Fire and bomb-disposal teams need to look into collapsed or suspect buildings before anyone enters. They ask for a tracked rescue robot with flippers and a camera that can be raised. Two people take it from a van, and one operator drives it over a 2.4 GHz link. It must climb stairs, raise its own end onto a step, pass under fallen beams and look about without turning the vehicle. It must carry supplies on its deck and a small sensor beside the camera. Batteries are changed in the field with hand tools.

The maker is a small special-machinery firm with machining, sheet-metal and welding shops. Outside suppliers offer castings, mouldings, printing, plastics, rubber, heat treatment, plating, gears and electronics.

| Need | Target or limit |
|---|---|
| Yearly volume | 20 |
| Length, stowed | 800 mm at most |
| Width | 650 mm at most |
| Height, passing under debris | 420 mm at most |
| Clearance under the body | 20 mm at least |
| Mass without load | 50 kg at most |
| Load on deck / at camera | 10 kg / 0.5 kg |
| Speed on level ground | 0.4 m/s at least |
| Stairs, loaded | 35°, 180 mm risers |
| Lens height, raised | 400 mm at least |
| Camera sweep, head level | 270° at least |
| Running time, hard climbing | 1 hour at least |
| Weather | rain, dust and mud |
| Radio lost or stop pressed | stops and holds on 35° |

## Design

**What the stairs ask**

I size for 60 kg: the 50 kg limit plus 10 kg on deck. On 35° the pull is 60 × 9.81 × sin 35° = 338 N. Risers of 180 mm put the nosings 180 / sin 35° = 314 mm apart. To stay on two nosings at all times, the robot needs more than 628 mm of contact.

The main tracks alone would need a body about 818 mm long with my wheels, which breaks the 800 mm limit. I therefore keep the axles 508 mm apart and let the flippers add the rest. Laid out, they stretch the contact to about 840 mm.

**One pair of flippers, on the drive axle**

Two pairs need a second shaft and drive, and 840 mm already covers 2.7 nosings. One pair at the tail is enough: swung forward and pressed down, it also lifts the nose.

The flipper is 336 mm between axles. Pointing straight down, its sole is 396 mm below the drive axle, against 111 mm for the main track. It can raise the tail 285 mm, well over one riser. Both flippers share one shaft. Separate drives could level the robot sideways, but would double the gearing.

With the centre of gravity two thirds back along the wheelbase, a flipper tip on the floor carries 589 × 339 / 840 = 238 N. That asks 238 × 0.332 = 79 N m of the shaft. Lifting the nose asks 589 × 0.169 = 100 N m.

**Belts that stay on without flanges**

All four belts are bought T10 timing belts, 70 mm wide, with cleats every 40 mm. A 13 mm guide rib runs in a 14 mm groove, so no wheel needs flanges. Each flipper wheel is two halves, and the 8 mm flipper plate stands in the gap between them.

All wheels are turned from 6061, with milled tooth gaps; 80 main wheels a year do not carry a mould. Cast nylon would save about 3 kg on the drive wheels and idlers, but wet nylon can grow by more than 1%, and their tooth gaps take only about 0.4%. The flipper wheels also need the metal for their 5 mm webs, and some hold bearings.

**Turning the tracks around a shaft**

The flipper shaft runs through the drive axle, so a track motor cannot sit on that axis. Two 157 mm motors end to end would not fit the 224 mm between the side plates either. They lie across the hull, one behind the other, and drive hollow hubs by 06B chain, 12 to 36 teeth.

Each track needs 338 × 0.102 / 2 = 17.2 N m. The belts also rub on the polyethylene skids that back them; a friction of 0.2 adds 0.2 × 482 × 0.102 / 2 = 4.9 N m. Motor and chain give 7 × 3 × 0.97 = 20 N m rated, 40 N m peak, so a fully loaded climb runs about a tenth over the rating. That friction is a guess, and mud could raise it to 0.3. The motors must therefore be rated (17.2 + 1.5 × 4.9) / (3 × 0.97) = 8.4 N m at 130 rpm, and still fit the hull. Such a motor has still to be found: there are 158 mm between the inner walls, and the mass limit leaves less than 1.5 kg, since cables and grease must come out of that too. Hub speed is 130 / 3 = 43 rpm, or 0.46 m/s at the belt. The spring brakes hold 0.4 × 53 × 3 = 64 N m a side before losses.

The hub runs in two 45 × 68 mm bearings, 40 mm apart. Even if the hub alone carried the whole 589 N in one flipper's middle plane, its outer bearing would see 589 × 121 / 40 = 1.8 kN.

**Flippers that hold and give way**

A planetary drive would need a brake to hold the flippers up. A single-start worm with 50 wheel teeth has a lead angle of 4.4° and an efficiency near 0.37, so it should not run back. The price is lost power, acceptable for short moves. It gives 5.5 × 50 × 0.37 = 102 N m rated, against the 100 needed, at 21°/s. On a guessed efficiency that is no margin: the motor's heating at up to its peak must be worked out.

A fall could break the teeth, so the wheel is gripped between friction discs. Two faces at 29 kN, a friction of 0.1 and a 33 mm mean radius slip near 190 N m, above the 160 N m peak. Linings worn by 0.15 mm leave 170, so the slip must be measured and set. An absolute encoder reads the shaft itself, so a slip does not lose the angle. If one flipper takes all 190 N m, its 21 mm square sees about 100 MPa in torsion. The shaft is 42CrMo4.

**A camera that rises and ducks**

A fixed mast with its lens at 400 mm would put the top of this housing at 459 mm, too high for the debris limit. A folding arm of 205 mm does both. Upright, the lens is 479 mm above the floor; at its lowest, with the head level, the top is at 369 mm.

With a head of about 1 kg, the shoulder carries 1.0 × 9.81 × 0.306 + 0.5 × 9.81 × 0.398 = 5 N m. Motor and worm give 0.9 × 28 × 0.42 = 10.6 N m. A tolerance ring slips at 23 N m when the head is struck. Tilt needs about 2 N m of 3. With its axis level, pan needs 0.5 × 9.81 × 0.092 = 0.45 N m for the payload and about 0.2 for the head, of 1.1. Both are bought bus servos.

**A hull from plate and folded sheet**

A welded tub would warp around the bearing bores. Two 12 mm 6061 side plates carry the axles instead, joined by 8 mm bulkheads and closed by 3 mm 5052 panels. Laser cutting and folding need no tooling. Turned and milled pieces are kept to places that locate something. The hood, camera housing and gear case are sintered nylon, since their curved and hollow shapes would be slow to mill and would not repay moulds.

A 10 kg load on a 200 mm wide strip of deck causes about 19 MPa of the 190 at which it yields (100 N × 224 / 4 over 300 mm³). Loose, it would pull 10 × 9.81 × sin 35° = 56 N down the stairs. Straps hold it to four eyes, 11 mm high, which are screwed through the deck into backing plates and bedded in sealant. All four lie left of the arm, so that no strap crosses its path.

Two people lift up to 50 kg, and neither belts nor arm are a safe grip. A welded 6061 handle therefore stands at each end of the deck, screwed into both side plates. With the centre of gravity two thirds back, the rear one carries 50 × 341 / 526 = 32 kg and the front one 18 kg, so the stronger person takes the tail. The 16 mm bar leaves 32 mm for gloved fingers, and sees at most 318 × 208 / 4 / 402 = 41 MPa. Both handles lie above the stair nosings, and the front one behind the stop button and the nose camera.

**Power, cables and heat**

Two 25.6 V, 10 Ah packs hold 512 Wh. Climbing takes (338 + 96) × 0.46 = 200 W at the belts, skid friction included. If half the electrical power is lost, and the electronics take 25 W and the released brakes 20 W, that lasts 1.15 hours, or 1.05 at a friction of 0.3. The stop button or a lost link opens the contactor and drops the brakes.

The arm's harness crosses the shoulder and tilt axes in slack bows. The flippers have no wiring. Motors and drivers bolt to aluminium parts. The 245 W lost inside on such a climb, over 0.6 m² at 10 W/m²K, would in time warm the hull about 41 K.

**Building and opening it**

Assembly starts at the flipper shaft: clutch, gear case, inner walls and worm bridge, then bulkheads and side plates. Electrics, packs, wheels and belts follow, the deck closes the hull, the handles are screwed on, and the arm is finished on top of the deck. Eight screws lower the battery hatch with both packs. For this, each robot needs a welded stand, still to be drawn. It must carry both tracks 200 mm up, with stops at the ends and the middle open. Once the packs are clear of the tracks, the hatch is 76 mm below them, which leaves 124 mm for the hands. An idler slides back 22 mm, which gives the belt 44 mm of slack.

**Check against the brief**

- Volume: suited to 20 a year; no moulds needed.
- Length 698 mm, width 572 mm, low height 369 mm, with the flippers folded forward beside the tracks: met.
- Clearance 22.7 mm, under the battery hatch: met.
- Mass: the summed pieces come to 48.5 kg, before cables, grease, stronger motors and larger packs. To be weighed.
- Deck load 10 kg and camera load 0.5 kg: deck strength and arm torque met by calculation. Four eyes hold the straps that secure a load on stairs.
- Speed 0.46 m/s: met.
- Stairs: peak torque and contact length suffice; grip is to be tested, and the motors' heat calls for the stronger ones.
- Step: 285 mm of lift, met.
- Lens height 479 mm and sweep 300°: met.
- Running time: the charge lasts an estimated 1.05 to 1.15 hours, to be tested; aged or cold packs would miss the hour, so larger ones must be sought. An hour of fully loaded climbing is still missed, because the track motors are rated 7 N m and need up to 8.4.
- Battery change: hand tools suffice, but it isn't shown until the stand is designed.
- Weather: seals and bedded panels are provided, but along the flipper shaft only the bearings' own seals keep water out. A shaft seal is needed there, and gaskets at the idler slots; the servos and video unit must be weatherproof types. To be leak-tested.
- Stop and hold: brake torque suffices; the worms' holding under vibration is to be tested.

Some weak spots stay open. The person at the tail lifts about 32 kg, over the usual guide of 25: the grips must move, or the buyer be asked for a third lifter. A main belt comes off only after its flipper. The harness has an estimated 5 mm to spare at the tilt, so its clips must sit on their marks. Long climbs in hot weather will warm the packs: 41 K above 30 °C is 71 °C, and such cells commonly stop at 60. Their warming over one charge must be worked out, and cooling added if it is too much. The control board is wired to their thermistors; its warning and its stop at the cells' limit aren't in the model yet. The flipper belts have no skids, so a stair nosing can press their rib onto the flipper plate's edge, 5 mm away, which needs a sliding strip. The stop button also cuts the head's servos, so the head may sag unless the tilt gets a brake or spring. A tall deck load gets in the head's way when the arm is down; the buyer must say how tall loads are.

The model that follows still has the 7 N m track motors. They hold up its release, because they carry the climb.

design.py (build123d, millimetres) builds the pieces and their assembly, and ends with product, the parts list, where each made piece names the folder of its shop programs. Its other words: bodies: what moves as one, the first standing still; joins: how the copies of a body hold; joints: a tree, each at 0 in the pose drawn; couples: gears, screws, belts and cables; cables: drawn only; order: each copy with the way it comes from, and how far; show: about six seconds of the product at work; carries: the load of its use; yearly: how many are made in a year; spec: the ratings, loads, sizes and flows of such a product; drives: what moves each axis; tools: tool points with their payload. Part 1 of 4:

FILE: design.py
"""Tracked rescue robot with two flippers and a camera arm.

x runs along the axles, y from the idler axle to the flipper axle, z up. Sizes of pieces that sit on an
axle are stations: distances from the robot's middle plane.
"""
import math
from functools import cache
from typing import NamedTuple

from build123d import *


SIDES = (1, -1)  # right, left
EDGE = 0.5  # lead-in chamfer of turned pieces
SLIP = 0.04  # taken off a spigot or shaft that slides into its bore
PUSH = 0.02  # taken off a shaft that bearings and hubs are pushed onto by hand
PIN_TRAVEL = (-0.5, 0.5)  # of two dowels, the second stands in a slot that points at the first
PITCHES = {3: 0.5, 4: 0.7, 5: 0.8, 6: 1, 8: 1.25}
CLEAR = {3: 3.4, 4: 4.5, 5: 5.5, 6: 6.6, 8: 9}
UP, DOWN = (0, 0, 1), (0, 0, -1)


def polar(r, degrees):
    return r * math.cos(math.radians(degrees)), r * math.sin(math.radians(degrees))


def circle_of(d, count, first=0):
    return [polar(d / 2, first + 360 * k / count) for k in range(count)]


def corners(a, b):
    return [(i * a, j * b) for i in SIDES for j in SIDES]


class Drilled(NamedTuple):
    """A hole from its mouth: d is the thread's size if tapped; sink is a countersink, seat a counterbore (d, depth)."""
    at: tuple
    along: tuple
    d: float
    depth: float
    tapped: bool = False
    blind: bool = False
    sink: float = 0
    seat: tuple = ()


def plain(at, along, screw, depth, **more):
    return Drilled(at, along, CLEAR[screw], depth, **more)


def tapped(at, along, screw, depth, blind=True):
    return Drilled(at, along, screw, depth, True, blind)


def sunk(at, along, screw, depth, below=0.0):
    return plain(at, along, screw, depth, sink=2.24 * screw + 2 * below)


def reamed(at, along, pin, depth):
    """A blind hole for a dowel, 1 mm deeper than it reaches."""
    return Drilled(at, along, pin, depth + 1, blind=True)


class Turned(NamedTuple):
    """A round piece from the station start on: its outside and its bore as steps (diameter, up to station)."""
    start: float
    outside: list
    bore: list = []
    edge: float = EDGE

    @property
    def length(self):
        return self.outside[-1][1] - self.start

    def line(self, inside=False):
        """(radius, z) along the outside or the bore, with the outer corners chamfered."""
        steps = (self.bore or [(0, self.outside[-1][1])]) if inside else self.outside
        way, z0, points = -1 if inside else 1, 0, []
        for k, (d, to) in enumerate(steps):
            r, z1 = d / 2, to - self.start
            for z, ahead, other in ((z0, 1, k - 1), (z1, -1, k + 1)):
                step = way * (r - steps[other][0] / 2) if 0 <= other < len(steps) else 9
                c = min(self.edge, step / 2, (z1 - z0) / 3) if r and step > 0.3 else 0
                points += [(r - way * c, z), (r, z + ahead * c)][::ahead] if c else [(r, z)]
            z0 = z1
        return points


class Loop(NamedTuple):
    """The pitch line of a belt or chain of count pitches: wheel 1 at the origin, wheel 2 along +x, which points to heading."""
    pitch: float
    count: int
    teeth: tuple
    heading: float = 0
    chain: bool = False

    @property
    def radii(self):
        return [self.pitch / 2 / (math.sin(math.pi / n) if self.chain else math.pi / n) for n in self.teeth]

    @property
    def span(self):
        """The distance between the wheels at which the loop is taut."""
        (r1, r2), (n1, n2), span = self.radii, self.teeth, self.count * self.pitch / 2
        for _ in range(20):
            a = math.asin((r1 - r2) / span)
            span = (self.count - n1 * (0.5 + a / math.pi) - n2 * (0.5 - a / math.pi)) * self.pitch / 2 / math.cos(a)
        return span

    @property
    def taper(self):
        return math.degrees(math.asin((self.radii[0] - self.radii[1]) / self.span))

    @property
    def run(self):
        return self.span * math.cos(math.radians(self.taper)) / self.pitch

    def at(self, s, h=0.0):
        """x, y and the outward direction, s pitches clockwise from where the loop leaves wheel 1, h outside the pitch line."""
        (r1, r2), (n1, n2), a, run, s = self.radii, self.teeth, self.taper, self.run, s % self.count
        wrap = n2 * (0.5 - a / 180)
        if s < run:
            x, r, out, on = 0, r1, 90 - a, s
        elif s < run + wrap:
            x, r, out, on = self.span, r2, 90 - a - (s - run) * 360 / n2, 0
        elif s < 2 * run + wrap:
            x, r, out, on = self.span, r2, a - 90, s - run - wrap
        else:
            x, r, out, on = 0, r1, a - 90 - (s - 2 * run - wrap) * 360 / n1, 0
        (u, v), (p, q) = polar(r + h, out), polar(on * self.pitch, out - 90)
        return x + u + p, v + q, out

    def first(self, turn):
        """Where the first tooth or roller lies when a gap of wheel 1 points to turn."""
        return (90 - self.taper - turn + self.heading) * self.teeth[0] / 360 % 1

    def follower(self, turn):
        """Where a gap of wheel 2 then points."""
        return self.heading + 90 - self.taper - (self.first(turn) - self.run) % 1 * 360 / self.teeth[1]


# ---- Tracks: T10 belts (DIN 7721), rubber-faced, with a guide rib; the belt maker vulcanises the cleats on with the facing
BELT_PITCH, BELT_W = 10, 70
BELT_LAND, BELT_BACK = 1, 3  # inside and outside the pitch line
BELT_TOOTH = (5.3, 3.5, 2.5)  # base, tip, height
RIB_W, RIB_H = 13, 6.5  # guide rib K13
CLEAT_BASE, CLEAT_TOP, CLEAT_H, CLEAT_L, CLEAT_EVERY = 7, 5, 6, 66, 4
CLEAT_BLEND = 1.2  # at the foot
CLEAT_SECTION = [(h, s * w / 2) for s in SIDES for h, w in ((-1, CLEAT_BASE + 2 * CLEAT_BLEND), (0, CLEAT_BASE + 2 * CLEAT_BLEND), (CLEAT_BLEND, CLEAT_BASE), (CLEAT_H, CLEAT_TOP))[::-s]]
DRIVE_TEETH, IDLER_TEETH, TIP_TEETH = 64, 44, 32
GAP_W, GAP_FLANK, GAP_TIP_R = 6.6, 20, 0.8  # T10 gap: width at the rim, flanks at the angle of the belt's teeth, rounded tips
GAP_R = 2.6  # below the belt's tooth the gap ends in a round floor
GROOVE_W, GROOVE_H = RIB_W + 1, RIB_H + 1
DRIVE_D, IDLER_D, TIP_D = (n * BELT_PITCH / math.pi - 2 * BELT_LAND for n in (DRIVE_TEETH, IDLER_TEETH, TIP_TEETH))
TREAD = BELT_LAND + BELT_BACK + CLEAT_H  # from a wheel's rim to the floor
AXLE_Z, IDLER_Z = DRIVE_D / 2 + TREAD, IDLER_D / 2 + TREAD
FLIPPER_ANGLE, HUB_TURN = 97, 17
MAIN = Loop(BELT_PITCH, 156, (DRIVE_TEETH, IDLER_TEETH))
MAIN = MAIN._replace(heading=180 + MAIN.taper)
FLIPPER = Loop(BELT_PITCH, 116, (DRIVE_TEETH, TIP_TEETH), FLIPPER_ANGLE)
MAIN_CLEAT, FLIPPER_CLEAT = 1, 3  # the tooth that carries the first cleat
AXLE_Y = MAIN.run * BELT_PITCH
AXLE, IDLER = (AXLE_Y, AXLE_Z), (0, IDLER_Z)
TIP = tuple(a + b for a, b in zip(AXLE, polar(FLIPPER.span, FLIPPER_ANGLE)))
TRACK_IN, FLIPPER_IN = 126, 204
TRACK_MID, TRACK_OUT = TRACK_IN + BELT_W / 2, TRACK_IN + BELT_W
FLIPPER_MID, FLIPPER_OUT = FLIPPER_IN + BELT_W / 2, FLIPPER_IN + BELT_W

# ---- Bearings: bore, outside, width
HUB_BEARING, SHAFT_BEARING, SLIM_BEARING = (45, 68, 12), (25, 37, 7), (20, 32, 7)  # 6909, 6805, 6804
IDLER_BEARING, TIP_BEARING, THRUST_BEARING = (20, 42, 12), (12, 28, 8), (12, 32, 15.9)  # 6004, 6001, 3201
ARM_BEARING, FOOT_BEARING, TOP_BEARING = (15, 24, 5), (15, 28, 7), (8, 22, 7)  # 6802; 71902 and 708, angular contact at 25 degrees
HUB_SEAT, SHAFT_SEAT, SLIM_SEAT, IDLER_SEAT, TIP_SEAT_D, THRUST_SEAT, ARM_SEAT, FOOT_SEAT_D, TOP_SEAT = (  # outer rings are pressed into N7 seats
    b[1] - (0.02 if b[1] > 25 else 0.01) for b in (HUB_BEARING, SHAFT_BEARING, SLIM_BEARING, IDLER_BEARING, TIP_BEARING, THRUST_BEARING, ARM_BEARING, FOOT_BEARING, TOP_BEARING))
HUB_SEAL, CASE_SEAL = (52, 68, 8), (25, 35, 7)  # DIN 3760
SHIM_T, END_SHIM_T = 1, 1.5  # as drawn; those of the main axle are chosen in steps of 0.1 to suit the hull as built

# ---- Hull
HULL_OUT, SIDE_T, LIP, SKIN, BEND_R, SEAM = 124, 12, 2.5, 3, 4, 0.5
HULL_IN = HULL_OUT - SIDE_T
PANEL_HALF, PANEL_SCREW_X, PANEL_HOLE = HULL_OUT - LIP - SEAM, HULL_IN + 4, 3.6
BELLY_Z, DECK_Z, DECK_SLOPE = 28, 156, 6
FLOOR_Z = BELLY_Z + SKIN
DECK = Location((0, 0, DECK_Z), (DECK_SLOPE, 0, 0))  # on the deck's top, above the idler axle


def on_deck(v, h=0.0):
    p = (DECK * Pos(0, v, h)).position
    return p.Y, p.Z


NOSE = [(-37, BELLY_Z), (-61, 46), (-61, 114), on_deck(-14)]
TAIL = [on_deck(543), (600, 155), (600, 72), (552, BELLY_Z)]
BELLY_FROM, BELLY_RISE, DECK_FROM, DECK_TO = -6, 32, 16, 512  # the seams between the panels
NOSE_LINE = [(BELLY_FROM - SEAM, BELLY_Z), *NOSE, on_deck(DECK_FROM - SEAM)]
TAIL_RAMP = math.degrees(math.atan2(TAIL[2][1] - BELLY_Z, TAIL[2][0] - TAIL[3][0]))
BELLY_END, TAIL_END = (tuple(a + b for a, b in zip(TAIL[3], polar(BELLY_RISE + gap, TAIL_RAMP))) for gap in (0, SEAM))
TAIL_LINE = [on_deck(DECK_TO + SEAM), *TAIL[:3], TAIL_END]
BELLY_LINE = [BELLY_END, TAIL[3], (BELLY_FROM, BELLY_Z)]


def on_panel(line, leg, along, x):
    """A place on a panel's outside: along its leg from that leg's first corner, with z pointing out of the hull."""
    a, b = Vector(0, *line[leg]), Vector(0, *line[leg + 1])
    way = (b - a).normalized()
    return Plane(a + way * along + Vector(x, 0, 0), x_dir=(1, 0, 0), z_dir=(0, -way.Z, way.Y)).location


NOSE_SCREWS = [on_panel(NOSE_LINE, leg, at, s * PANEL_SCREW_X) for leg, at in ((0, 10), (2, 16), (2, 52)) for s in SIDES]
TAIL_SCREWS = [on_panel(TAIL_LINE, leg, at, s * PANEL_SCREW_X) for leg, at in ((1, 42), (2, 42), (3, 22)) for s in SIDES]
DECK_SCREWS = [(s * PANEL_SCREW_X, v) for v in (195, 300, 400, 498) for s in SIDES] + [(-PANEL_SCREW_X, v) for v in (30, 110)]
BELLY_SCREWS = [on_panel(BELLY_LINE, leg, at, s * PANEL_SCREW_X) for leg, at in ((0, 10), *[(1, 42 + 125 * k) for k in range(5)]) for s in SIDES]
# Handles and lashing eyes stand on the deck's plane; the handles' screws also hold the top edges of the nose and tail panels
HANDLE_HALF, HANDLE_LEG, HANDLE_H, GRIP_D, HANDLE_FOOT = 122, (18, 14), 40, 16, 7  # height of the grip's axis; the foot is what lies under a screw's head
HANDLES = [DECK * Pos(0, v) for v in (2, 531)]
HANDLE_SCREWS = [p * Pos(s * PANEL_SCREW_X, 0) for p in HANDLES for s in SIDES]
HANDLE_HOLES = [plain((s * PANEL_SCREW_X, 0, HANDLE_H + GRIP_D), DOWN, 4, HANDLE_H + GRIP_D, seat=(8, HANDLE_H + GRIP_D - HANDLE_FOOT)) for s in SIDES]
EYE_W, EYE_L, EYE_T, EYE_LOOP, EYE_GAP, EYE_SCREW, BACKING_T = 12, 56, 3, (34, 10, 11), (28, 7), 22.5, 5  # loop: length, width, height; gap: length, height
EYE_SPOTS = [(x, v) for x in (-103, 24) for v in (60, 385)]  # left of the arm
EYES = [DECK * Pos(*p) for p in EYE_SPOTS]
BACKING_HOLES = [tapped((0, s * EYE_SCREW, BACKING_T), DOWN, 4, BACKING_T, blind=False) for s in SIDES]
SLOPE_MID = 31  # the fittings on the nose's upper slope
CAMERA_AT, STOP_AT = on_panel(NOSE_LINE, 3, SLOPE_MID - 3, 53), on_panel(NOSE_LINE, 3, 20, 10)
CLIPS_AT = [on_panel(NOSE_LINE, 3, 37, s * 82) for s in SIDES]
SWITCH_AT, AERIAL_AT, SERVICE_AT, CHARGE_AT = (on_panel(TAIL_LINE, 1, 54, x) for x in (61, 8, -32, -66))  # on the tail's upper slope, which no flipper covers
STOP_THREAD, SWITCH_THREAD, CHARGE_THREAD, VENT_THREAD, SMALL_THREAD = 19, 22, 16, 16, 12
VENT_AT, TEST_PLUG_AT = (362, 113), (362, 74)  # the two fittings in the right side bay
NOSE_CAMERA_D, NOSE_CAMERA, FLANGE_CIRCLE = 20, (16, 33), 38  # its length behind the panel and in front
CAMERA_FLANGE = Turned(0, [(50, 5), (29, 14)], [(NOSE_CAMERA_D, 14)])
CAMERA_FLANGE_HOLES = [tapped((*p, 0), UP, 3, 5, blind=False) for p in circle_of(FLANGE_CIRCLE, 3)] + [tapped((0, 14.5, 9.5), (0, -1, 0), 4, 6, blind=False)]

# Cross members
PLATE_T, BULKHEAD_H, BULKHEAD_YS = 8, 72, (60, 292)
BULKHEAD_ENDS, BULKHEAD_EDGE_X, BULKHEAD_WINDOWS = (26, 60), 60, ((-54, -10, 34), 38, 42)
FRAME_PIN, BULKHEAD_PIN_H = (4, 16), 43  # the flipper shaft centres each side plate by its sleeve, and a dowel in the rear bulkhead clocks it
BULKHEAD_PINS = [reamed((s * HULL_IN, BULKHEAD_PIN_H, 0), (-s, 0, 0), FRAME_PIN[0], FRAME_PIN[1] / 2) for s in SIDES]
PACK_BAR_X, PACK_BAR_H, PACK_BAR_MID, PACK_BAR_ENDS = 64.5, 20, 47, 5  # between the bulkheads; it stops the packs sideways
PACK_BAR_HALF = (BULKHEAD_YS[1] - BULKHEAD_YS[0] - PLATE_T) / 2
PACK_BAR_HOLES = [tapped((0, s * PACK_BAR_HALF, j * PACK_BAR_ENDS), (0, -s, 0), 4, 10) for s in SIDES for j in SIDES]
WALL_IN = 79
WALL_MID, WALL_OUT = WALL_IN + PLATE_T / 2, WALL_IN + PLATE_T
WALL_FRONT, WALL_FOOT_YS, WALL_FRONT_ZS = BULKHEAD_YS[1] + PLATE_T / 2, (367, 450, 510), (14, 58)
BULKHEAD_HOLES = ([tapped((s * HULL_IN, h, 0), (-s, 0, 0), 5, 11) for s in SIDES for h in BULKHEAD_ENDS]
                  + [tapped((s * BULKHEAD_EDGE_X, h, 0), (0, way, 0), 4, 9) for s in SIDES for h, way in ((0, 1), (BULKHEAD_H, -1))]
                  + [sunk((s * WALL_MID, h, PLATE_T / 2), DOWN, 5, PLATE_T) for s in SIDES for h in WALL_FRONT_ZS]
                  + [plain((PACK_BAR_X, PACK_BAR_MID + j * PACK_BAR_ENDS, PLATE_T / 2), DOWN, 4, PLATE_T) for j in SIDES])
BAR_Y, BAR_T, BAR_H, BAR_ENDS = -42, 12, 30, 9
HOLDER_T, HOLDER_FRONT, HOLDER_BACK, HOLDER_H, SPIGOT_D = 12, 30, 33, 28, 16  # track tensioner; the holder covers the slot
IDLER_SLOT = (-3, 22)  # slid back, the idler gives 44 mm of slack; the belt's rib needs 41 to pass over both rims
HOLDER_MID = HULL_IN - HOLDER_T / 2
BAR_HOLES = ([tapped((s * HULL_IN, 0, j * BAR_ENDS), (-s, 0, 0), 5, 11) for s in SIDES for j in SIDES]
             + [plain((s * HOLDER_MID, -BAR_T / 2, 0), (0, 1, 0), 6, BAR_T) for s in SIDES])
HOLDER_HOLES = [tapped((-HOLDER_FRONT, 0, HOLDER_T / 2), (1, 0, 0), 6, HOLDER_FRONT - 5, blind=False)]

# ---- Side bays, rails and skids inside the track loops
BAY_Y, BAY_HALF, BAY_W, BAY_FLOOR_T, BAY_CORNER = 255, 137, 70, 6, 20
SKID_Z, SKID_T, SKID_W, SKID_L, SKID_RAMP, SKID_GROOVE, SKID_SINK = TREAD + BELT_TOOTH[2] + 0.1, 8, 66, 330, 4, 4.5, 0.6
RAIL_H, RAIL_FOOT, RAIL_TOP, RAIL_OFFSET, RAIL_SCREWS = 22, 320, 282, 25, (-115, 0, 115)
RAIL_WINDOWS = ((-86, -30, 30, 86), 42, 10)
RAIL_Z = SKID_Z + SKID_T
BAY_Z = RAIL_Z + RAIL_H + BAY_FLOOR_T
BAY_WALLS = ((BAY_Y - BAY_HALF, 88), (BAY_Y + BAY_HALF, 102))  # place and height: front, rear
BAY_WALL_UPS, BAY_WALL_OUTS = (22, 70), (24, 50)
BAY_WALL_HOLES = [tapped((0, h, 0), (1, 0, 0), 5, 11) for h in BAY_WALL_UPS] + [tapped((u, 0, 0), (0, 1, 0), 4, 8) for u in BAY_WALL_OUTS]
BAY_FLOOR_HOLES = ([plain((u, s * BAY_HALF, 0), DOWN, 4, BAY_FLOOR_T) for s in SIDES for u in BAY_WALL_OUTS]
                   + [tapped((TRACK_MID - HULL_OUT + s * RAIL_OFFSET, v, 0), DOWN, 4, BAY_FLOOR_T, blind=False) for s in SIDES for v in RAIL_SCREWS])
RAIL_HOLES = [plain((v, 0, 0), (0, 1, 0), 4, RAIL_H) for v in RAIL_SCREWS]
SKID_HOLES = [sunk((v, s * RAIL_OFFSET, 0), UP, 4, SKID_T, SKID_SINK) for s in SIDES for v in RAIL_SCREWS]

# ---- Drive axle: a hollow hub in a fixed sleeve
SLEEVE_D, SLEEVE_CIRCLE, SLEEVE_FLANGE, HUB_SHOULDER, SLEEVE_END = 80, 92, 6, 164, 174
CHAIN_X, SPROCKET_T, SPROCKET_BORE, SPROCKET_CIRCLE = 100, 5, 30, 37.5
HUB_START, HUB_FACE, HUB_END, HUB_PILOT, WHEEL_CIRCLE, WEB_T = CHAIN_X + SPROCKET_T / 2, 188, 210, 50, 76, 5
HUB_FLANGE_T = 12
AXLE_SLEEVE = Turned(HULL_IN, [(SLEEVE_D - SLIP, HULL_OUT), (104, HULL_OUT + SLEEVE_FLANGE), (SLEEVE_D, SLEEVE_END)],
                     [(HUB_SEAT, HULL_IN + HUB_BEARING[2]), (63, HUB_SHOULDER - HUB_BEARING[2]), (HUB_SEAT, SLEEVE_END)])
SLEEVE_HOLES = [plain((*p, SIDE_T + SLEEVE_FLANGE), DOWN, 5, SLEEVE_FLANGE) for p in circle_of(SLEEVE_CIRCLE, 6)]
DRIVE_HUB = Turned(CHAIN_X - 2, [(SPROCKET_BORE - SLIP, HUB_START), (HUB_BEARING[0], HUB_SHOULDER), (HUB_SEAL[0], HUB_FACE - HUB_FLANGE_T), (92, HUB_FACE), (HUB_PILOT - SLIP, HUB_END)],
                   [(26, HUB_END - SHAFT_BEARING[2] - 2), (32, HUB_END - SHAFT_BEARING[2]), (SHAFT_SEAT, HUB_END)])
DRIVE_HUB_HOLES = ([tapped((*p, HUB_START - DRIVE_HUB.start), UP, 4, 9) for p in circle_of(SPROCKET_CIRCLE, 6)]
                   + [tapped((*p, HUB_FACE - DRIVE_HUB.start), DOWN, 6, HUB_FLANGE_T, blind=False) for p in circle_of(WHEEL_CIRCLE, 6)])
# The sprocket nips both inner rings through the two spacers and a shim, never through the balls; the hub spacer is faced to the length of its sleeve's land
SPROCKET_SPACER = Turned(HUB_START, [(51, HULL_IN - SHIM_T)], [(HUB_BEARING[0] + 0.1, HULL_IN - SHIM_T)])
HUB_SPACER = Turned(AXLE_SLEEVE.bore[0][1], [(50, AXLE_SLEEVE.bore[1][1])], [(HUB_BEARING[0] + 0.1, AXLE_SLEEVE.bore[1][1])])

# ---- Wheels
HALF_W, RIM_T = (BELT_W - GROOVE_W) / 2, 7  # each flipper wheel is two halves, with the flipper plate between them
ROOT_DISH, WHEEL_BOSS = round(DRIVE_D) - 2 * RIM_T, 44
ROOT_WINDOWS, ROOT_SMALL = (132, 8, 34), (168, 8, 11)  # circle, count, diameter
DRIVE_WHEEL = Turned(TRACK_IN, [(DRIVE_D, TRACK_OUT), (96, FLIPPER_IN)], [(178, HUB_FACE), (HUB_PILOT, FLIPPER_IN)])
DRIVE_WHEEL_HOLES = [plain((*p, DRIVE_WHEEL.length), DOWN, 6, FLIPPER_IN - HUB_FACE) for p in circle_of(WHEEL_CIRCLE, 6)]
INNER_ROOT_WHEEL = Turned(FLIPPER_IN, [(DRIVE_D, FLIPPER_IN + HALF_W)], [(HUB_PILOT, FLIPPER_IN + WEB_T), (ROOT_DISH, FLIPPER_IN + HALF_W)])
ROOT_SMALL_HOLES = circle_of(*ROOT_SMALL[:2], 180 / ROOT_SMALL[1])
INNER_ROOT_HOLES = [plain((*p, 0), UP, 6, WEB_T) for p in circle_of(WHEEL_CIRCLE, 6)] + [Drilled((*p, 0), UP, ROOT_SMALL[2], WEB_T) for p in ROOT_SMALL_HOLES]
OUTER_IN = FLIPPER_OUT - HALF_W
OUTER_ROOT_WHEEL = Turned(OUTER_IN, [(DRIVE_D, FLIPPER_OUT)], [(SLIM_SEAT, OUTER_IN + SLIM_BEARING[2]), (28, FLIPPER_OUT - SLIM_BEARING[2]), (SLIM_SEAT, FLIPPER_OUT)])
OUTER_ROOT_HOLES = [Drilled((*p, HALF_W - WEB_T), UP, ROOT_SMALL[2], WEB_T) for p in ROOT_SMALL_HOLES]
WHEEL_SPACER = Turned(OUTER_IN + SLIM_BEARING[2], [(24, FLIPPER_OUT - SLIM_BEARING[2])], [(20.2, FLIPPER_OUT - SLIM_BEARING[2])], 0.3)
IDLER_HUB_D, IDLER_DISH, IDLER_WEB, IDLER_FLANGE = 50, 112, (166, 186), (76, 5)
IDLER_BOLTS = circle_of(63, 4, 22.5)  # from behind, between the holes
IDLER_SEATS = (136, 180)  # where its two bearings begin
IDLER_END = IDLER_SEATS[1] + IDLER_BEARING[2]
IDLER_WHEEL = Turned(TRACK_IN, [(IDLER_D, TRACK_OUT)], [(IDLER_DISH, IDLER_WEB[0]), (IDLER_HUB_D, IDLER_WEB[1]), (IDLER_DISH, TRACK_OUT)])
IDLER_HOLES = [Drilled((*p, IDLER_WEB[1] - TRACK_IN), DOWN, 15, IDLER_WEB[1] - IDLER_WEB[0]) for p in circle_of(80, 8)]
IDLER_THREADS = [tapped((*p, IDLER_WEB[0] - TRACK_IN), UP, 5, 13) for p in IDLER_BOLTS]
IDLER_HUB = Turned(IDLER_SEATS[0], [(IDLER_HUB_D, IDLER_WEB[0] - IDLER_FLANGE[1]), (IDLER_FLANGE[0], IDLER_WEB[0]), (IDLER_HUB_D - SLIP, IDLER_END + 2)],
                   [(IDLER_SEAT, IDLER_SEATS[0] + IDLER_BEARING[2]), (37, IDLER_SEATS[1]), (IDLER_SEAT, IDLER_END + 2)])
IDLER_HUB_HOLES = [plain((*p, IDLER_WEB[0] - IDLER_FLANGE[1] - IDLER_HUB.start), UP, 5, IDLER_FLANGE[1]) for p in IDLER_BOLTS]
IDLER_SPACER = Turned(IDLER_SEATS[0] + IDLER_BEARING[2], [(26, IDLER_SEATS[1])], [(20.2, IDLER_SEATS[1])], 0.3)
IDLER_AXLE = Turned(HULL_IN - HOLDER_T + 1, [(SPIGOT_D - SLIP, HULL_OUT), (50, HULL_OUT + 6), (26, IDLER_SEATS[0]), (IDLER_BEARING[0] - PUSH, IDLER_END - 0.5)])


def end_threads(piece, screw, depth):
    return [tapped((0, 0, 0), UP, screw, depth), tapped((0, 0, piece.length), DOWN, screw, depth)]


IDLER_AXLE_HOLES = end_threads(IDLER_AXLE, 8, 18)

# ---- Flippers
FLIPPER_T, FLIPPER_ROOT_R, FLIPPER_TIP_R, FLIPPER_SHOULDER = 8, 45, 38, 75
FLIPPER_WINDOWS = [(258, 20, 26), (211, 26, 30), (165, 33, 32), (118, 40, 34), (141, 0, 28), (92, 0, 38)]  # along, to each side, diameter
FLIPPER_FACE, FLIPPER_BORE, FLIPPER_CIRCLE, FLIPPER_FLANGE = FLIPPER_MID - FLIPPER_T / 2, 36, 54, 8
TIP_SEAT, TIP_CIRCLE = FLIPPER_OUT - 5, 58
CARRIER_D, CARRIER_BORE, CARRIER_HALF, CARRIER_FLANGE, CARRIER_SLOT = 36, 22, 22, 8, (-2, 2)
CARRIER_SCREW = TIP_CIRCLE / 2  # a key reaches the clamping screws through the tip wheel's holes
JACK_L, JACK_HEAD, JACK_WINDOW = 45, 3.5, (10, 22)  # a bolt, turned out of the carrier, bears on the end of a window and tensions the belt
JACK_END = CARRIER_BORE / 2 + JACK_L + JACK_HEAD
FLIPPER_HOLES = [tapped((*p, FLIPPER_T / 2), DOWN, 6, FLIPPER_T, blind=False) for p in circle_of(FLIPPER_CIRCLE, 6, 30)]
SHAFT_STEP, FLIPPER_HUB_END = HUB_END + END_SHIM_T + 0.1, OUTER_IN - SHIM_T  # a shim takes up the hull's tolerance, and leaves 0.1 of end play a side
FLIPPER_SQUARE, SQUARE_CORNERS, SQUARE_END = 21, 25.4, FLIPPER_HUB_END - 0.5
FLIPPER_HUB = Turned(SHAFT_STEP, [(40, FLIPPER_FACE - FLIPPER_FLANGE), (68, FLIPPER_FACE), (FLIPPER_BORE - SLIP, FLIPPER_HUB_END)], [(FLIPPER_SQUARE - 0.5, FLIPPER_HUB_END)])
FLIPPER_HUB_HOLES = [plain((*p, FLIPPER_FACE - SHAFT_STEP), DOWN, 6, FLIPPER_FLANGE) for p in circle_of(FLIPPER_CIRCLE, 6, 30)]
SHAFT_END = FLIPPER_OUT - 0.5
FLIPPER_SHAFT = Turned(-SHAFT_END, [(SLIM_BEARING[0] - PUSH, -SQUARE_END), (SHAFT_BEARING[0] - PUSH, SQUARE_END), (SLIM_BEARING[0] - PUSH, SHAFT_END)])
FLIPPER_SHAFT_HOLES = end_threads(FLIPPER_SHAFT, 8, 19)
CLUTCH_KEY, WORM_KEY, MOTOR_KEY = (8, 7, 70, 4), (4, 4, 28, 2.5), (4, 4, 16, 2.5)  # DIN 6885: width, height, length, depth in the shaft
CAP_SEAT = FLIPPER_OUT + 4
END_CAP = Turned(FLIPPER_OUT, [(23.5, FLIPPER_OUT + 1.5), (30, FLIPPER_OUT + 12)], [(CLEAR[8], CAP_SEAT), (14, FLIPPER_OUT + 12)])
CARRIER_IN, CARRIER_OUT = FLIPPER_MID - CARRIER_HALF, FLIPPER_MID + CARRIER_HALF
TIP_CARRIER = Turned(CARRIER_IN, [(CARRIER_D - 2 * SLIP, FLIPPER_FACE + FLIPPER_T), (TIP_CIRCLE + 14, FLIPPER_FACE + FLIPPER_T + CARRIER_FLANGE), (CARRIER_D, CARRIER_OUT)],
                     [(TIP_SEAT_D, CARRIER_IN + TIP_BEARING[2]), (CARRIER_BORE, CARRIER_OUT - TIP_BEARING[2]), (TIP_SEAT_D, CARRIER_OUT)])
CARRIER_HOLES = ([tapped((0, s * CARRIER_SCREW, CARRIER_HALF + FLIPPER_T / 2 + CARRIER_FLANGE), DOWN, 6, CARRIER_FLANGE, blind=False) for s in SIDES]
                 + [tapped((-CARRIER_D / 2, 0, CARRIER_HALF), (1, 0, 0), 5, 9, blind=False)])
TIP_DISH = round(TIP_D) - 2 * RIM_T
TIP_WHEEL = Turned(OUTER_IN, [(TIP_D, FLIPPER_OUT)], [(TIP_DISH, CARRIER_OUT + SHIM_T), (TIP_BEARING[0], TIP_SEAT), (34, FLIPPER_OUT)])
TIP_HOLES = [Drilled((*p, HALF_W - WEB_T), UP, 9, WEB_T) for p in circle_of(TIP_CIRCLE, 10)]
TIP_AXLE_HALF, TIP_COLLAR = TIP_SEAT - FLIPPER_MID - 0.5, CARRIER_HALF - TIP_BEARING[2]
TIP_AXLE = Turned(-TIP_AXLE_HALF, [(TIP_BEARING[0], -TIP_COLLAR), (15.5, TIP_COLLAR), (TIP_BEARING[0], TIP_AXLE_HALF)])
TIP_AXLE_HOLES = end_threads(TIP_AXLE, 6, 12)

# ---- Track drives: 06B-1 chain (ISO 606), 52 mm gearheads
CHAIN_PITCH, ROLLER_D, SPROCKET_TEETH, MOTOR_Z = 9.525, 6.35, (36, 12), 70
CHAINS = [Loop(CHAIN_PITCH, links, SPROCKET_TEETH, chain=True) for links in (50, 62)]  # right, left
CHAINS = [c._replace(heading=180 + math.degrees(math.asin((AXLE_Z - MOTOR_Z) / c.span))) for c in CHAINS]
MOTORS = [(AXLE_Y + polar(c.span, c.heading)[0], MOTOR_Z) for c in CHAINS]
SPROCKET_TIP, SPROCKET_WINDOWS, SPROCKET_CLAMPS = 1.9, (70, 6, 18), circle_of(70, 3, 30)  # tips beyond the pitch circle; lightening and clamping holes
SPROCKET_HOLES = [plain((*p, SPROCKET_T), DOWN, 4, SPROCKET_T) for p in circle_of(SPROCKET_CIRCLE, 6)]
GEARHEAD_D, GEARHEAD_CIRCLE, MOTOR_SHAFT, MOTOR_SLIDE = 52, 40, (12, 30), 3
GEARHEAD_BOLTS = circle_of(GEARHEAD_CIRCLE, 4, 45)
TRACK_MOTOR, FLIPPER_MOTOR = (25, 58, 71, 28), (32, 48, 71, 18)  # pilot; lengths of gearhead, motor, and brake with encoder
MOTOR_KEY_Z, MOTOR_SPROCKET_L, MOTOR_SPROCKET_HUB = 21, 13.5, 26

# ---- Flipper drive: a bought worm set and a wet slip clutch, shut in between bridge and gear case with 150 g of synthetic worm grease
WORM_MODULE, WORM_D, WHEEL_TEETH, WHEEL_W, WORM_HALF, WORM_SLOPE, BACKLASH = 2, 26, 50, 18, 17, 15, 0.2  # flank pressure 340 MPa at 160 N m
WORM_CENTRES = (WORM_D + WORM_MODULE * WHEEL_TEETH) / 2
CLUTCH_D, CLUTCH_BORE, LINING_T, CLUTCH_FLATS, PRESSURE_T, RING_NUT = 86, 42, 2, 34, 5.6, (58, 9)
SPRING_D, SPRING_BORE, SPRING_T, SPRING_FREE, SPRINGS = 80, 41, 5, 6.7, 3  # DIN 2093 A 80, stacked in series
SPRING_FITTED = SPRING_FREE - 1.1  # 29 kN on two greased faces at a friction of 0.1: it slips at 190 N m, and still at 170 when each lining has worn 0.15
LINING_OUT, LINING_BORE = WHEEL_W / 2 + LINING_T, CLUTCH_BORE + 0.3
SPRINGS_FROM = LINING_OUT + PRESSURE_T
NUT_THREAD, NUT_PITCH, NUT_AT, CLUTCH_END = 40, 1.5, SPRINGS_FROM + SPRINGS * SPRING_FITTED, 44
NUT_THREAD_TO = NUT_AT - 4
CLUTCH_HUB = Turned(-31, [(44, -19), (CLUTCH_D, -LINING_OUT), (CLUTCH_BORE - SLIP, LINING_OUT - 1), (NUT_THREAD, CLUTCH_END)], [(SHAFT_BEARING[0], CLUTCH_END)])
CLUTCH_FLAT_FROM, CLUTCH_KEY_X = LINING_OUT - 1 - CLUTCH_HUB.start, (CLUTCH_HUB.start + CLUTCH_END) / 2
CLUTCH_HOLES = [tapped((0, 22, 6), (0, -1, 0), 6, 11, blind=False)]
BRIDGE_FRONT, BRIDGE_BACK, BRIDGE_H, BRIDGE_R, BRIDGE_ROOF, BRIDGE_FLOOR = -61, 49, 38, 7, 2, 3
WORM_POCKET, BRIDGE_POCKETS = (-31, 31, -22, 22), [(-55, 43, 26, 61), (-55, 43, -61, -26)]  # along the worm, across it; the first is open below, the others above
THRUST_AT, WORM_CAP, WORM_CAP_T, WORM_CAP_BORE = BRIDGE_BACK - THRUST_BEARING[2], 42, 4, 26
BRIDGE_FEET, BRIDGE_PIN = (-52, 40), (5, 16)  # at each foot a dowel, between two screws, sets the centres of the mesh
BRIDGE_SCREWS = [(w, j * 10) for w in BRIDGE_FEET for j in SIDES]
BRIDGE_HOLES = ([tapped((w, u, s * WALL_IN), (0, 0, -s), 6, 12) for s in SIDES for w, u in BRIDGE_SCREWS]
                + [plain((w, *p), (way, 0, 0), 5, abs(w - to)) for p in GEARHEAD_BOLTS for w, to, way in zip((BRIDGE_FRONT, BRIDGE_BACK), WORM_POCKET, SIDES)])
BRIDGE_PINS = [reamed((w, 0, s * WALL_IN), (0, 0, -s), BRIDGE_PIN[0], BRIDGE_PIN[1] - PLATE_T) for s in SIDES for w in BRIDGE_FEET]
CASE_R, CASE_WALL, CASE_HALF, CASE_TOP = 56, 3, CLUTCH_END + 1.5, WORM_CENTRES - BRIDGE_H / 2  # inside; its open top lies against the bridge
CASE_SCREWS, CASE_EARS, CASE_EAR_D, CASE_EAR_T = [(s * 36, 38) for s in SIDES], [polar(CASE_R + 8, a) for a in (0, 180, 270)], 12, 5
CASE_SEAL_AT = CASE_HALF + 1.5
BRIDGE_CASE_HOLES = [Drilled((w, -BRIDGE_H / 2, s * x), (0, 1, 0), 3.2, BRIDGE_FLOOR) for s in SIDES for w, x in CASE_SCREWS]
WORM_SEAT, WORM_HUB_D, WORM_FROM, WORM_TO = WORM_POCKET[0], 20, -24, THRUST_AT - SHIM_T  # the front bearing's shoulder; the worm's hubs and ends
FLIPPER_WORM = Turned(WORM_FROM, [(WORM_HUB_D, -WORM_HALF), (WORM_D + 2 * WORM_MODULE, WORM_HALF), (WORM_HUB_D, WORM_TO)], [(THRUST_BEARING[0], WORM_TO)])
WORM_SHAFT = Turned(-54, [(SLIM_BEARING[0], WORM_SEAT), (23.5, WORM_FROM), (THRUST_BEARING[0], BRIDGE_BACK - 0.5)], [(MOTOR_SHAFT[0], -30), (0, BRIDGE_BACK - 0.5)])
WORM_HOLES, WORM_KEY_AT = end_threads(WORM_SHAFT, 6, 12)[1:], -6
WORM_KEY_Z = 15  # the key's middle, from the gearhead's face
WORM_AT = tuple(a + b for a, b in zip(AXLE, polar(WORM_CENTRES, 90 + WORM_SLOPE)))
ENCODER_RING, ENCODER_X, READER, READER_R = (50, 10), 67, (16, 30, 14), 33.5
WALL_LINE = [(WALL_FRONT, FLOOR_Z), (545, FLOOR_Z), (558, 100), (541, 198), (524, 202), (425, 176), (345, 102), (WALL_FRONT, 102)]
WALL_WINDOWS, WALL_LIP, WALL_CLIP = [(452, 72, 48), (405, 128, 32), (510, 63, 36), (483, 161, 40)], 34, (455, 108)
WALL_BRIDGE, WALL_PINS = ([tuple(a + b + c for a, b, c in zip(WORM_AT, polar(w, WORM_SLOPE), polar(u, 90 + WORM_SLOPE))) for w, u in places]
                          for places in (BRIDGE_SCREWS, [(w, 0) for w in BRIDGE_FEET]))
WALL_READER = [(AXLE_Y + READER_R, AXLE_Z + j * 10) for j in SIDES]
WALL_PIN_HOLES = [Drilled((*WALL_PINS[1], PLATE_T), DOWN, BRIDGE_PIN[0], PLATE_T)]
WALL_PIN_SLOT = (WALL_PINS[0], BRIDGE_PIN[0] + SLIP, PIN_TRAVEL, WORM_SLOPE)
WALL_HOLES = ([plain((*p, PLATE_T), DOWN, 6, PLATE_T) for p in WALL_BRIDGE]
              + [tapped((*WALL_CLIP, PLATE_T), DOWN, 3, PLATE_T, blind=False)]
              + [tapped((y, FLOOR_Z, PLATE_T / 2), (0, 1, 0), 4, 9) for y in WALL_FOOT_YS]
              + [tapped((WALL_FRONT, FLOOR_Z + h, PLATE_T / 2), (1, 0, 0), 5, 10) for h in WALL_FRONT_ZS])
WALL_DRILLING = [WALL_HOLES + [tapped((*p, PLATE_T), DOWN, 3, PLATE_T, blind=False) for p in WALL_READER], WALL_HOLES]  # right, left
MOTOR_HATCH = 50  # a track motor is backed through the opposite wall until its shaft is free, and comes out downward
BULKHEAD_FIXINGS, BELLY_FIXINGS = [(s * BULKHEAD_EDGE_X, y) for y in BULKHEAD_YS for s in SIDES], [(s * WALL_MID, y) for y in WALL_FOOT_YS for s in SIDES]
FLOOR_SCREWS = [Location((*p, BELLY_Z), (180, 0, 0)) for p in BELLY_FIXINGS]

# ---- Side plates
POCKET_DEPTH, POCKET_R, POCKET_LAND, POCKET_RIM, POCKET_YS = 9, 9, 14, 15, ((68, 110), (126, 284), (300, 384), (400, 453))
AXLE_POCKET = (463, 545, 168)  # above the sleeve: from, to, and its foot
SIDE_CROSS = [(y, FLOOR_Z + h) for y in BULKHEAD_YS for h in BULKHEAD_ENDS] + [(BAR_Y, IDLER_Z + j * BAR_ENDS) for j in SIDES]
SIDE_BAY = [(y, BAY_Z + h) for y, _ in BAY_WALLS for h in BAY_WALL_UPS]
SIDE_SLEEVE = [(AXLE_Y + u, AXLE_Z + v) for u, v in circle_of(SLEEVE_CIRCLE, 6)]
SIDE_PINS = [reamed((BULKHEAD_YS[1], FLOOR_Z + BULKHEAD_PIN_H, 0), UP, FRAME_PIN[0], FRAME_PIN[1] / 2)]
SIDE_FITTINGS = {1: [(VENT_AT, VENT_THREAD), (TEST_PLUG_AT, SMALL_THREAD)], -1: []}
BAY_SEAT, PANEL_PLAY = (9.5, 5.5), 0.2
PANEL_SCREWS = {"nose": NOSE_SCREWS, "tail": TAIL_SCREWS, "deck": [DECK * Pos(*p) for p in DECK_SCREWS], "belly": BELLY_SCREWS}

# ---- Packs and electrics
PACK, PACK_X, PACK_YS, PACK_SOCKET_H, CRADLE_T = (160, 100, 68), -20, (122, 230), 26, 20
# The packs lie on foam on a skid plate under the belly; eight screws let it down, and the packs' plugs are then in the open
HATCH_T, HATCH_RAMP, GASKET_T, HATCH_LAP = 4, 2.5, 2, 16
HATCH_TOP = BELLY_Z - 0.65 * GASKET_T
PACK_LOOP, PACK_LOOP_Z = 35, 30  # the service loop of each pack lead: how far it runs past the socket, and the level at which it comes back over the hatch
OPENING = (5 - HULL_IN, HULL_IN - 5, BULKHEAD_YS[0] + 6, BULKHEAD_YS[1] - 6)
HATCH = (-PANEL_HALF, PANEL_HALF, OPENING[2] - HATCH_LAP, OPENING[3] + HATCH_LAP)
UNDER_HATCH = [p for p in BELLY_SCREWS if HATCH[2] < p.position.Y < HATCH[3]]  # these go through hatch and belly, and keep the gasket's sides shut against the pads
HATCH_SIDE_FIXINGS = [(p.position.X, p.position.Y) for p in UNDER_HATCH]
HATCH_HOLES = [sunk((*p, 0), UP, 4, HATCH_T) for p in BULKHEAD_FIXINGS] + [sunk((*p, 0), UP, 3, HATCH_T)._replace(d=PANEL_HOLE) for p in HATCH_SIDE_FIXINGS]
TRAY_Z, TRAY_HALF, TRAY_NOTCH, TRAY_HOLE = FLOOR_Z + BULKHEAD_H, 108, (64, 105, 172), (84, 190, 20)  # the notch clears the shoulder motor
PAD_T, EAR = 6, 5  # tray and hatch squeeze the pads by a third
TERMINAL_W, TERMINAL_H = 9, 13
MODULES = {  # name: its case without ears, its terminals from left to right, its places on the tray
    "Motor driver": ((62, 50, 18), ("serial", "motor 1", "motor 2", "minus", "plus"), [(-64, 256), (20, 256)]),
    "Converter": ((36, 56, 20), ("out", "in"), [(30, 179)]),
    "Radio": ((84, 60, 20), ("camera", "aerial", "board"), [(-52, 98)]),
    "Contactor": ((28, 36, 38), ("out 2", "out 1", "coil", "in"), [(85, 262)]),
    "Fuse holder": ((50, 22, 22), ("charge", "out", "in 2", "in 1"), [(73, 219)]),
    "Charge fuse": ((16, 22, 18), ("out", "in"), [(20, 219)]),
    "Power block": ((84, 30, 16), ("board", "driver 1", "in", "converter", "driver 2", "pack 1", "pack 2", "contactor", "charge"), [(54, 82)]),
}
MODULE_SCREWS = [(x + s * (size[0] / 2 + EAR - 0.5), y) for size, _, places in MODULES.values() for x, y in places for s in SIDES]
BOARD, BOARD_AT, BOARD_HOLES, BOARD_HOLE_D, BOARD_LIFT = (100, 76, 1.6), (-52, 182), corners(45, 33), 3.2, 5
BOARD_PLUGS = {"driver 1": (-32, 31), "right brake": (-18, 31), "left brake": (-7, 31), "coil": (4, 31), "driver 2": (18, 31), "stop": (-32, -31), "radio": (-12, -31),
               "24 V": (24, -31), "12 V": (43, -16), "arm": (43, 12), "encoder": (-43, 15), "shoulder": (-43, 0), "service": (-43, -15)}
BOARD_SCREWS = [(BOARD_AT[0] + u, BOARD_AT[1] + v) for u, v in BOARD_HOLES]
TRAY_HOLES = [tapped((*p, SKIN), DOWN, 3, SKIN, blind=False) for p in MODULE_SCREWS + BOARD_SCREWS]

# ---- Shoulder: places on the deck are across, along it, and above it
ARM_X, SHOULDER_V, BASE_T, AXIS_H = 89, 109, 10, 27
BASE_ACROSS, BASE_ALONG = (-27, 33), (22 - SHOULDER_V, 178 - SHOULDER_V)  # from the shoulder
BASE_FIXINGS = [(u, v) for u in (-19, 15) for v in (-65, 60)]
BASE_ANCHORS = [(PANEL_SCREW_X - ARM_X, v - SHOULDER_V) for v in (30, 72, 170)]  # through base and deck into the side plate, which takes the arm's moment
ANCHORS = [DECK * Pos(ARM_X + u, SHOULDER_V + v) for u, v in BASE_ANCHORS]
SHOULDER = on_deck(SHOULDER_V, BASE_T + AXIS_H)
ARM_MODULE, ARM_WORM_D, ARM_TEETH, ARM_WHEEL_W, ARM_WORM_HALF, ARM_BACKLASH = 1.25, 15, 28, 10, 7, 0.15  # a bought set, packed in worm grease; flank pressure 420 MPa at 16 N m
ARM_CENTRES = (ARM_WORM_D + ARM_MODULE * ARM_TEETH) / 2
BARREL_R, BARREL_HALF, HOUSING_BACK, HOUSING_TOE, CAVITY_D, CAVITY_HALF, COVER_SPIGOT, SHAFT_HOLE = 23, 24, 48, -10, 40, 17, 2, 21
HOUSING_FEET = [(v, u) for v in (5, 43.5) for u in (-17, 12)]
HOUSING_PIN, HOUSING_PINS, HOUSING_PIN_IN = (3, 12), [(20, -20), (-4, 4)], 4  # dowels put the worm's bearings in line with the motor
COVER_SCREWS = [(40, 13), (41, -11), (13.5, 18.5)]
ARM_MOTOR, ARM_MOTOR_PILOT, ARM_MOTOR_SHAFT = (36, 96), 22, (8, 22, 7)  # 36 mm planetary gear motor; shaft: diameter, length, over its flat
ARM_MOTOR_BOLTS, ARM_MOTOR_SEAT, FOOT_SEAT = circle_of(28, 4), (6.5, 4), (8, 4.5)
WORM_FOOT, WORM_TOP, WORM_ROOM, ARM_WORM_HUB, WORM_PIN, WORM_PIN_H = -9.5, 13.5, 22.5, 11.5, (2, 10), 10
SPINDLE_SHIM = (8.1, 12, 0.5)  # as drawn; chosen in steps of 0.1 from the measured seat and spindle, it leaves the two bearings 0 to 0.1 of end play
WORM_END = WORM_TOP - SPINDLE_SHIM[2]
WORM_BORES = [(FOOT_SEAT_D, FOOT_BEARING[2] - AXIS_H), (WORM_ROOM, WORM_TOP), (TOP_SEAT, WORM_TOP + TOP_BEARING[2]), (14, WORM_TOP + TOP_BEARING[2] + 0.5)]
ARM_RING, ARM_READER, ARM_READER_SCREWS, ARM_LEAD = (29, 3.5), (38, 22, 5), circle_of(31, 2, 135), (-3, -14.5, 5)  # absolute encoder, and the hole in which its lead is potted
READER_WALL_HOLES = [sunk((*p, -BARREL_HALF), UP, 3, BARREL_HALF - CAVITY_HALF) for p in ARM_READER_SCREWS]
HOUSING_PIN_HOLES = [reamed((v, -AXIS_H, u), (0, 1, 0), HOUSING_PIN[0], HOUSING_PIN_IN) for v, u in HOUSING_PINS]
HOUSING_LEAD_HOLE = Drilled((ARM_LEAD[0], -AXIS_H, ARM_LEAD[1]), (0, 1, 0), ARM_LEAD[2] - 1, 9)
HOUSING_HOLES = ([tapped((*p, CAVITY_HALF), DOWN, 3, 6) for p in COVER_SCREWS]
                 + [tapped((v, -AXIS_H, u), (0, 1, 0), 4, 8 if v > BARREL_R or u < 0 else 10, blind=v > BARREL_R or u < 0) for v, u in HOUSING_FEET])
COVER_HOLES = [sunk((*p, BARREL_HALF), DOWN, 3, BARREL_HALF - CAVITY_HALF) for p in COVER_SCREWS]

BASE_HOLES = ([tapped((*p, 0), UP, 5, BASE_T, blind=False) for p in BASE_FIXINGS]
              + [plain((u, v, 0), UP, 4, BASE_T, seat=FOOT_SEAT) for v, u in HOUSING_FEET]
              + [plain((u, ARM_CENTRES + v, BASE_T), DOWN, 3, BASE_T, seat=ARM_MOTOR_SEAT) for u, v in ARM_MOTOR_BOLTS])
ANCHOR_HOLES = [sunk((*p, BASE_T), DOWN, 3, BASE_T) for p in BASE_ANCHORS]
BASE_PIN_HOLES = [Drilled((u, v, BASE_T), DOWN, HOUSING_PIN[0], BASE_T) for v, u in HOUSING_PINS]
BASE_LEAD_HOLE = Drilled((ARM_LEAD[1], ARM_LEAD[0], 0), UP, ARM_LEAD[2], BASE_T)
SPINDLE_END, SPINDLE_COLLAR = WORM_TOP + TOP_BEARING[2], 18
SPINDLE = Turned(-AXIS_H, [(FOOT_BEARING[0], FOOT_BEARING[2] - AXIS_H), (SPINDLE_COLLAR, -13.5), (14, WORM_FOOT), (TOP_BEARING[0] - PUSH, SPINDLE_END)], [(ARM_MOTOR_SHAFT[0], -14.5), (0, SPINDLE_END)], 0.3)
SPINDLE_HOLES = [tapped((SPINDLE_COLLAR / 2, 0, 10), (-1, 0, 0), 4, 6, blind=False)]
SPINDLE_PIN_HOLE = Drilled((TOP_BEARING[0] / 2, 0, AXIS_H + WORM_PIN_H), (-1, 0, 0), WORM_PIN[0], TOP_BEARING[0])
SHOULDER_WORM = Turned(WORM_FOOT, [(ARM_WORM_HUB, -ARM_WORM_HALF), (ARM_WORM_D + 2 * ARM_MODULE, ARM_WORM_HALF), (ARM_WORM_HUB, WORM_END)], [(TOP_BEARING[0], WORM_END)], 0.3)
TOLERANCE_RING, TOLERANCE_RING_AT = (18, 20, 15), -2.5  # a tolerance ring holds the wheel, and slips at 23 N m when the head is struck: 1.3 kN on teeth and bearings at most
SHOULDER_WHEEL = Turned(-ARM_WHEEL_W / 2, [(26, TOLERANCE_RING_AT + TOLERANCE_RING[2] + 0.5)], [(TOLERANCE_RING[1], TOLERANCE_RING_AT + TOLERANCE_RING[2] + 0.5)], 0.3)  # its hub
GLAND_AT = (ARM_X - 42, SHOULDER_V)  # beside the left link, right under the shoulder's axis

# ---- Arm and head
ARM_L, ARM_ANGLE, LINK_T, LINK_IN, LINK_RS, LINK_SQUARE = 205, 15, 4, 25, (22, 14), 11
LINK_PRESS, SHAFT_COLLAR = 0.04, -8  # the shaft's squares are this much tight in the links
LATTICE_FROM, LATTICE_STEP, LATTICE_COUNT, LATTICE_WEB = 20, 19, 8, 4
LINK_POSTS = [LATTICE_FROM + k * LATTICE_STEP for k in (2.5, 6.5)]
SHOULDER_SHAFT = Turned(0.2 - LINK_IN - LINK_T, [(ARM_BEARING[0], -CAVITY_HALF), (TOLERANCE_RING[0], SHAFT_COLLAR), (24, SHOULDER_WHEEL.start), (TOLERANCE_RING[1] - 0.1, TOLERANCE_RING_AT),
                                                 (TOLERANCE_RING[0], CAVITY_HALF), (ARM_BEARING[0], LINK_IN + LINK_T - 0.2)], edge=0.3)
SHOULDER_SHAFT_HOLES = end_threads(SHOULDER_SHAFT, 5, 10)
TILT = tuple(a + b for a, b in zip(SHOULDER, polar(ARM_L, ARM_ANGLE)))
TILT_CASE, TILT_HORN, TILT_BOLTS, TILT_FIXINGS = (-14, 44, 15, 22), 26, circle_of(18, 4, 45), [(v, j * 8) for v in (24, 38) for j in SIDES]  # case: front, back, half height, half width
PAN_V, PAN_H, PAN_CASE, PAN_HORN, PAN_BORE, PAN_BOLTS = 101, 18, (-35, 13, 14, 34), 24, 7, circle_of(17, 4, 45)  # case: front, back, half width, height
PAN_FIXINGS, HORN_H, PAN_TUBE = [(s * 9, v) for s in SIDES for v in (-28, 7)], 3, 40  # the hollow shaft shields the cable from the sheet
PAN_SET, PAN_BOSS = 14, (28, 10)  # the pan axis stands so far along the head, which then swings 6 mm clear of the flipper
SERVO_SOCKET, HARNESS_SOCKET, TILT_SOCKET, PAN_SOCKET = (8, 6, 2), (-5, 0), (-17, 0), (9, 0)  # keyed sockets on the servos' far ends: size, and places across and up
THIN, THIN_R = 2, 2  # sheet of the head, and its bend radius
CRADLE_ALONG, CRADLE_TOP, CRADLE_WINDOWS = (17, PAN_V + 15), 13, [(60, 0, 12), (82, 0, 12)]
CRADLE_FLOOR = PAN_H - HORN_H - PAN_CASE[3]
PAN = Pos(ARM_X, TILT[0] + PAN_V, TILT[1] + PAN_H)
HEAD = PAN * Pos(0, -PAN_SET, 0)
HEAD_HALF, HOOD_UNDER, HOOD_OVER = 31, [(-14, 0), (-45, 25), (-80, 43)], [(-77, 51), (-22, 31), (22, 0)]
HOOD_RIB, HOOD_RIB_W, HOOD_SCREWS, HOOD_SEAT = [(-42, 33), (-42, 51), (-7, 42), (-7, 15)], 10, [(-35, 44.5), (-14, 36)], (6.4, 5)
CHANNEL_TOP, CHANNEL_FOOT, CHANNEL_FRONT, CHANNEL_BACK = 77, 25, -84, 24
VIDEO, VIDEO_V, VIDEO_SCREWS = (57, 46, 22), -56, [(s * 16, -48) for s in SIDES]
POSTS, POST_L = [(6, 35), (6, 63)], 10
SHELL_LINE, SHELL_W, SHELL_WALL, SHELL_RS = [(-27, 24), (-1, 110), (76, 78), (76, 29), (53, -2), (6, -2)], 50, 3, (10, 8)
SHELL_X = HEAD_HALF + POST_L + THIN
SHELL_DOOR, SHELL_SCREWS, LID_INSET = (0, 66, 24, 74), [(-8, 36), (14, 86), (44, 13)], 7
LENS_Z, WINDOW, HEAD_CAMERA, CAMERA_SCREWS = 52, (30, 2, 26), (16, 54, 36, 43), [(24, 52), (46, 52)]  # window: diameter, thickness, opening
GLAND_THREAD, GLAND_BOSS, TAPPING_PILOT = 16, (40, 2), 2.3
HARNESS_D, CLIP_SPACER = 4.5, (3.2, 6, 10)  # the spacer under the cradle's clip keeps the harness off the link and the horn screws
SHOULDER_BOW, HARNESS_TURN = 20, CRADLE_WINDOWS[0][0] + 1  # how far the harness rises past the shoulder's axis, and where it turns into the cradle
TILT_BOW = ((ARM_L - 20, -7, -36), (-38, 10, 7))  # its corners on the arm and on the neck, in line with the tilt axis
HEAD_LEAD = (15, 24, -29)  # the head's branch of the harness: its two corners past the cradle's clip, and its level under the cradle


def on_shell(leg, along):
    """A place in the middle of the camera housing's width, along one of its faces, with z pointing out."""
    a, b = Vector(*SHELL_LINE[leg]), Vector(*SHELL_LINE[leg + 1])
    way = (b - a).normalized()
    return Plane(a + way * along + Vector(0, 0, SHELL_W / 2), x_dir=way, z_dir=(-way.Y, way.X, 0)).location


HEAD_GLAND_AT, WINDOW_AT = on_shell(0, 70), on_shell(2, SHELL_LINE[2][1] - LENS_Z)
MOUNTS_AT, MOUNT_BOSS = [on_shell(0, 26) * Pos(0, s * 13) for s in SIDES], (8, 12)  # two screws in blind bosses take what the head carries
LAMP_AT, LAMP_WELL = Plane((58, 17, SHELL_W / 2), x_dir=UP, z_dir=(1, 0, 0)).location, 20  # sunk in a well under the window, it shines along the camera's axis


# ======== Features that many pieces share


def revolved(points):
    """A half section (radius, z) as a sketch to revolve about z."""
    with BuildSketch(Plane.XZ, mode=Mode.PRIVATE) as half:
        with BuildLine():
            Polyline(*points, close=True)
        make_face()
    return half.sketch


def section(piece):
    """The half section of a Turned piece; a solid stretch lies on the axis."""
    outside, bore = piece.line(), piece.line(inside=True)[::-1]
    return revolved(outside + bore)


def rounded(points, r, inset=0.0):
    """A convex outline with round corners, moved inward by inset."""
    with BuildSketch(mode=Mode.PRIVATE) as outline:
        Polygon(*points[::1 if sum(a[0] * b[1] - a[1] * b[0] for a, b in zip(points, [*points[1:], points[0]])) > 0 else -1], align=None)
        if inset:
            offset(amount=-inset, kind=Kind.INTERSECTION)
        fillet(outline.vertices(), r)
    return outline.sketch


def oblong(x0, x1, y0, y1, r):
    return rounded([(x0, y0), (x1, y0), (x1, y1), (x0, y1)], r)


def band(r1, r2, span):
    """Two circles and their tangents, the first at the origin."""
    out = math.degrees(math.acos((r1 - r2) / span))
    (a, b), (c, d) = polar(r1, out), polar(r2, out)
    with BuildSketch(mode=Mode.PRIVATE) as outline:
        with BuildLine():
            Line((a, -b), (span + c, -d))
            ThreePointArc((span + c, -d), (span + r2, 0), (span + c, d))
            Line((span + c, d), (a, b))
            ThreePointArc((a, b), (-r1, 0), (a, -b))
        make_face()
    return outline.sketch
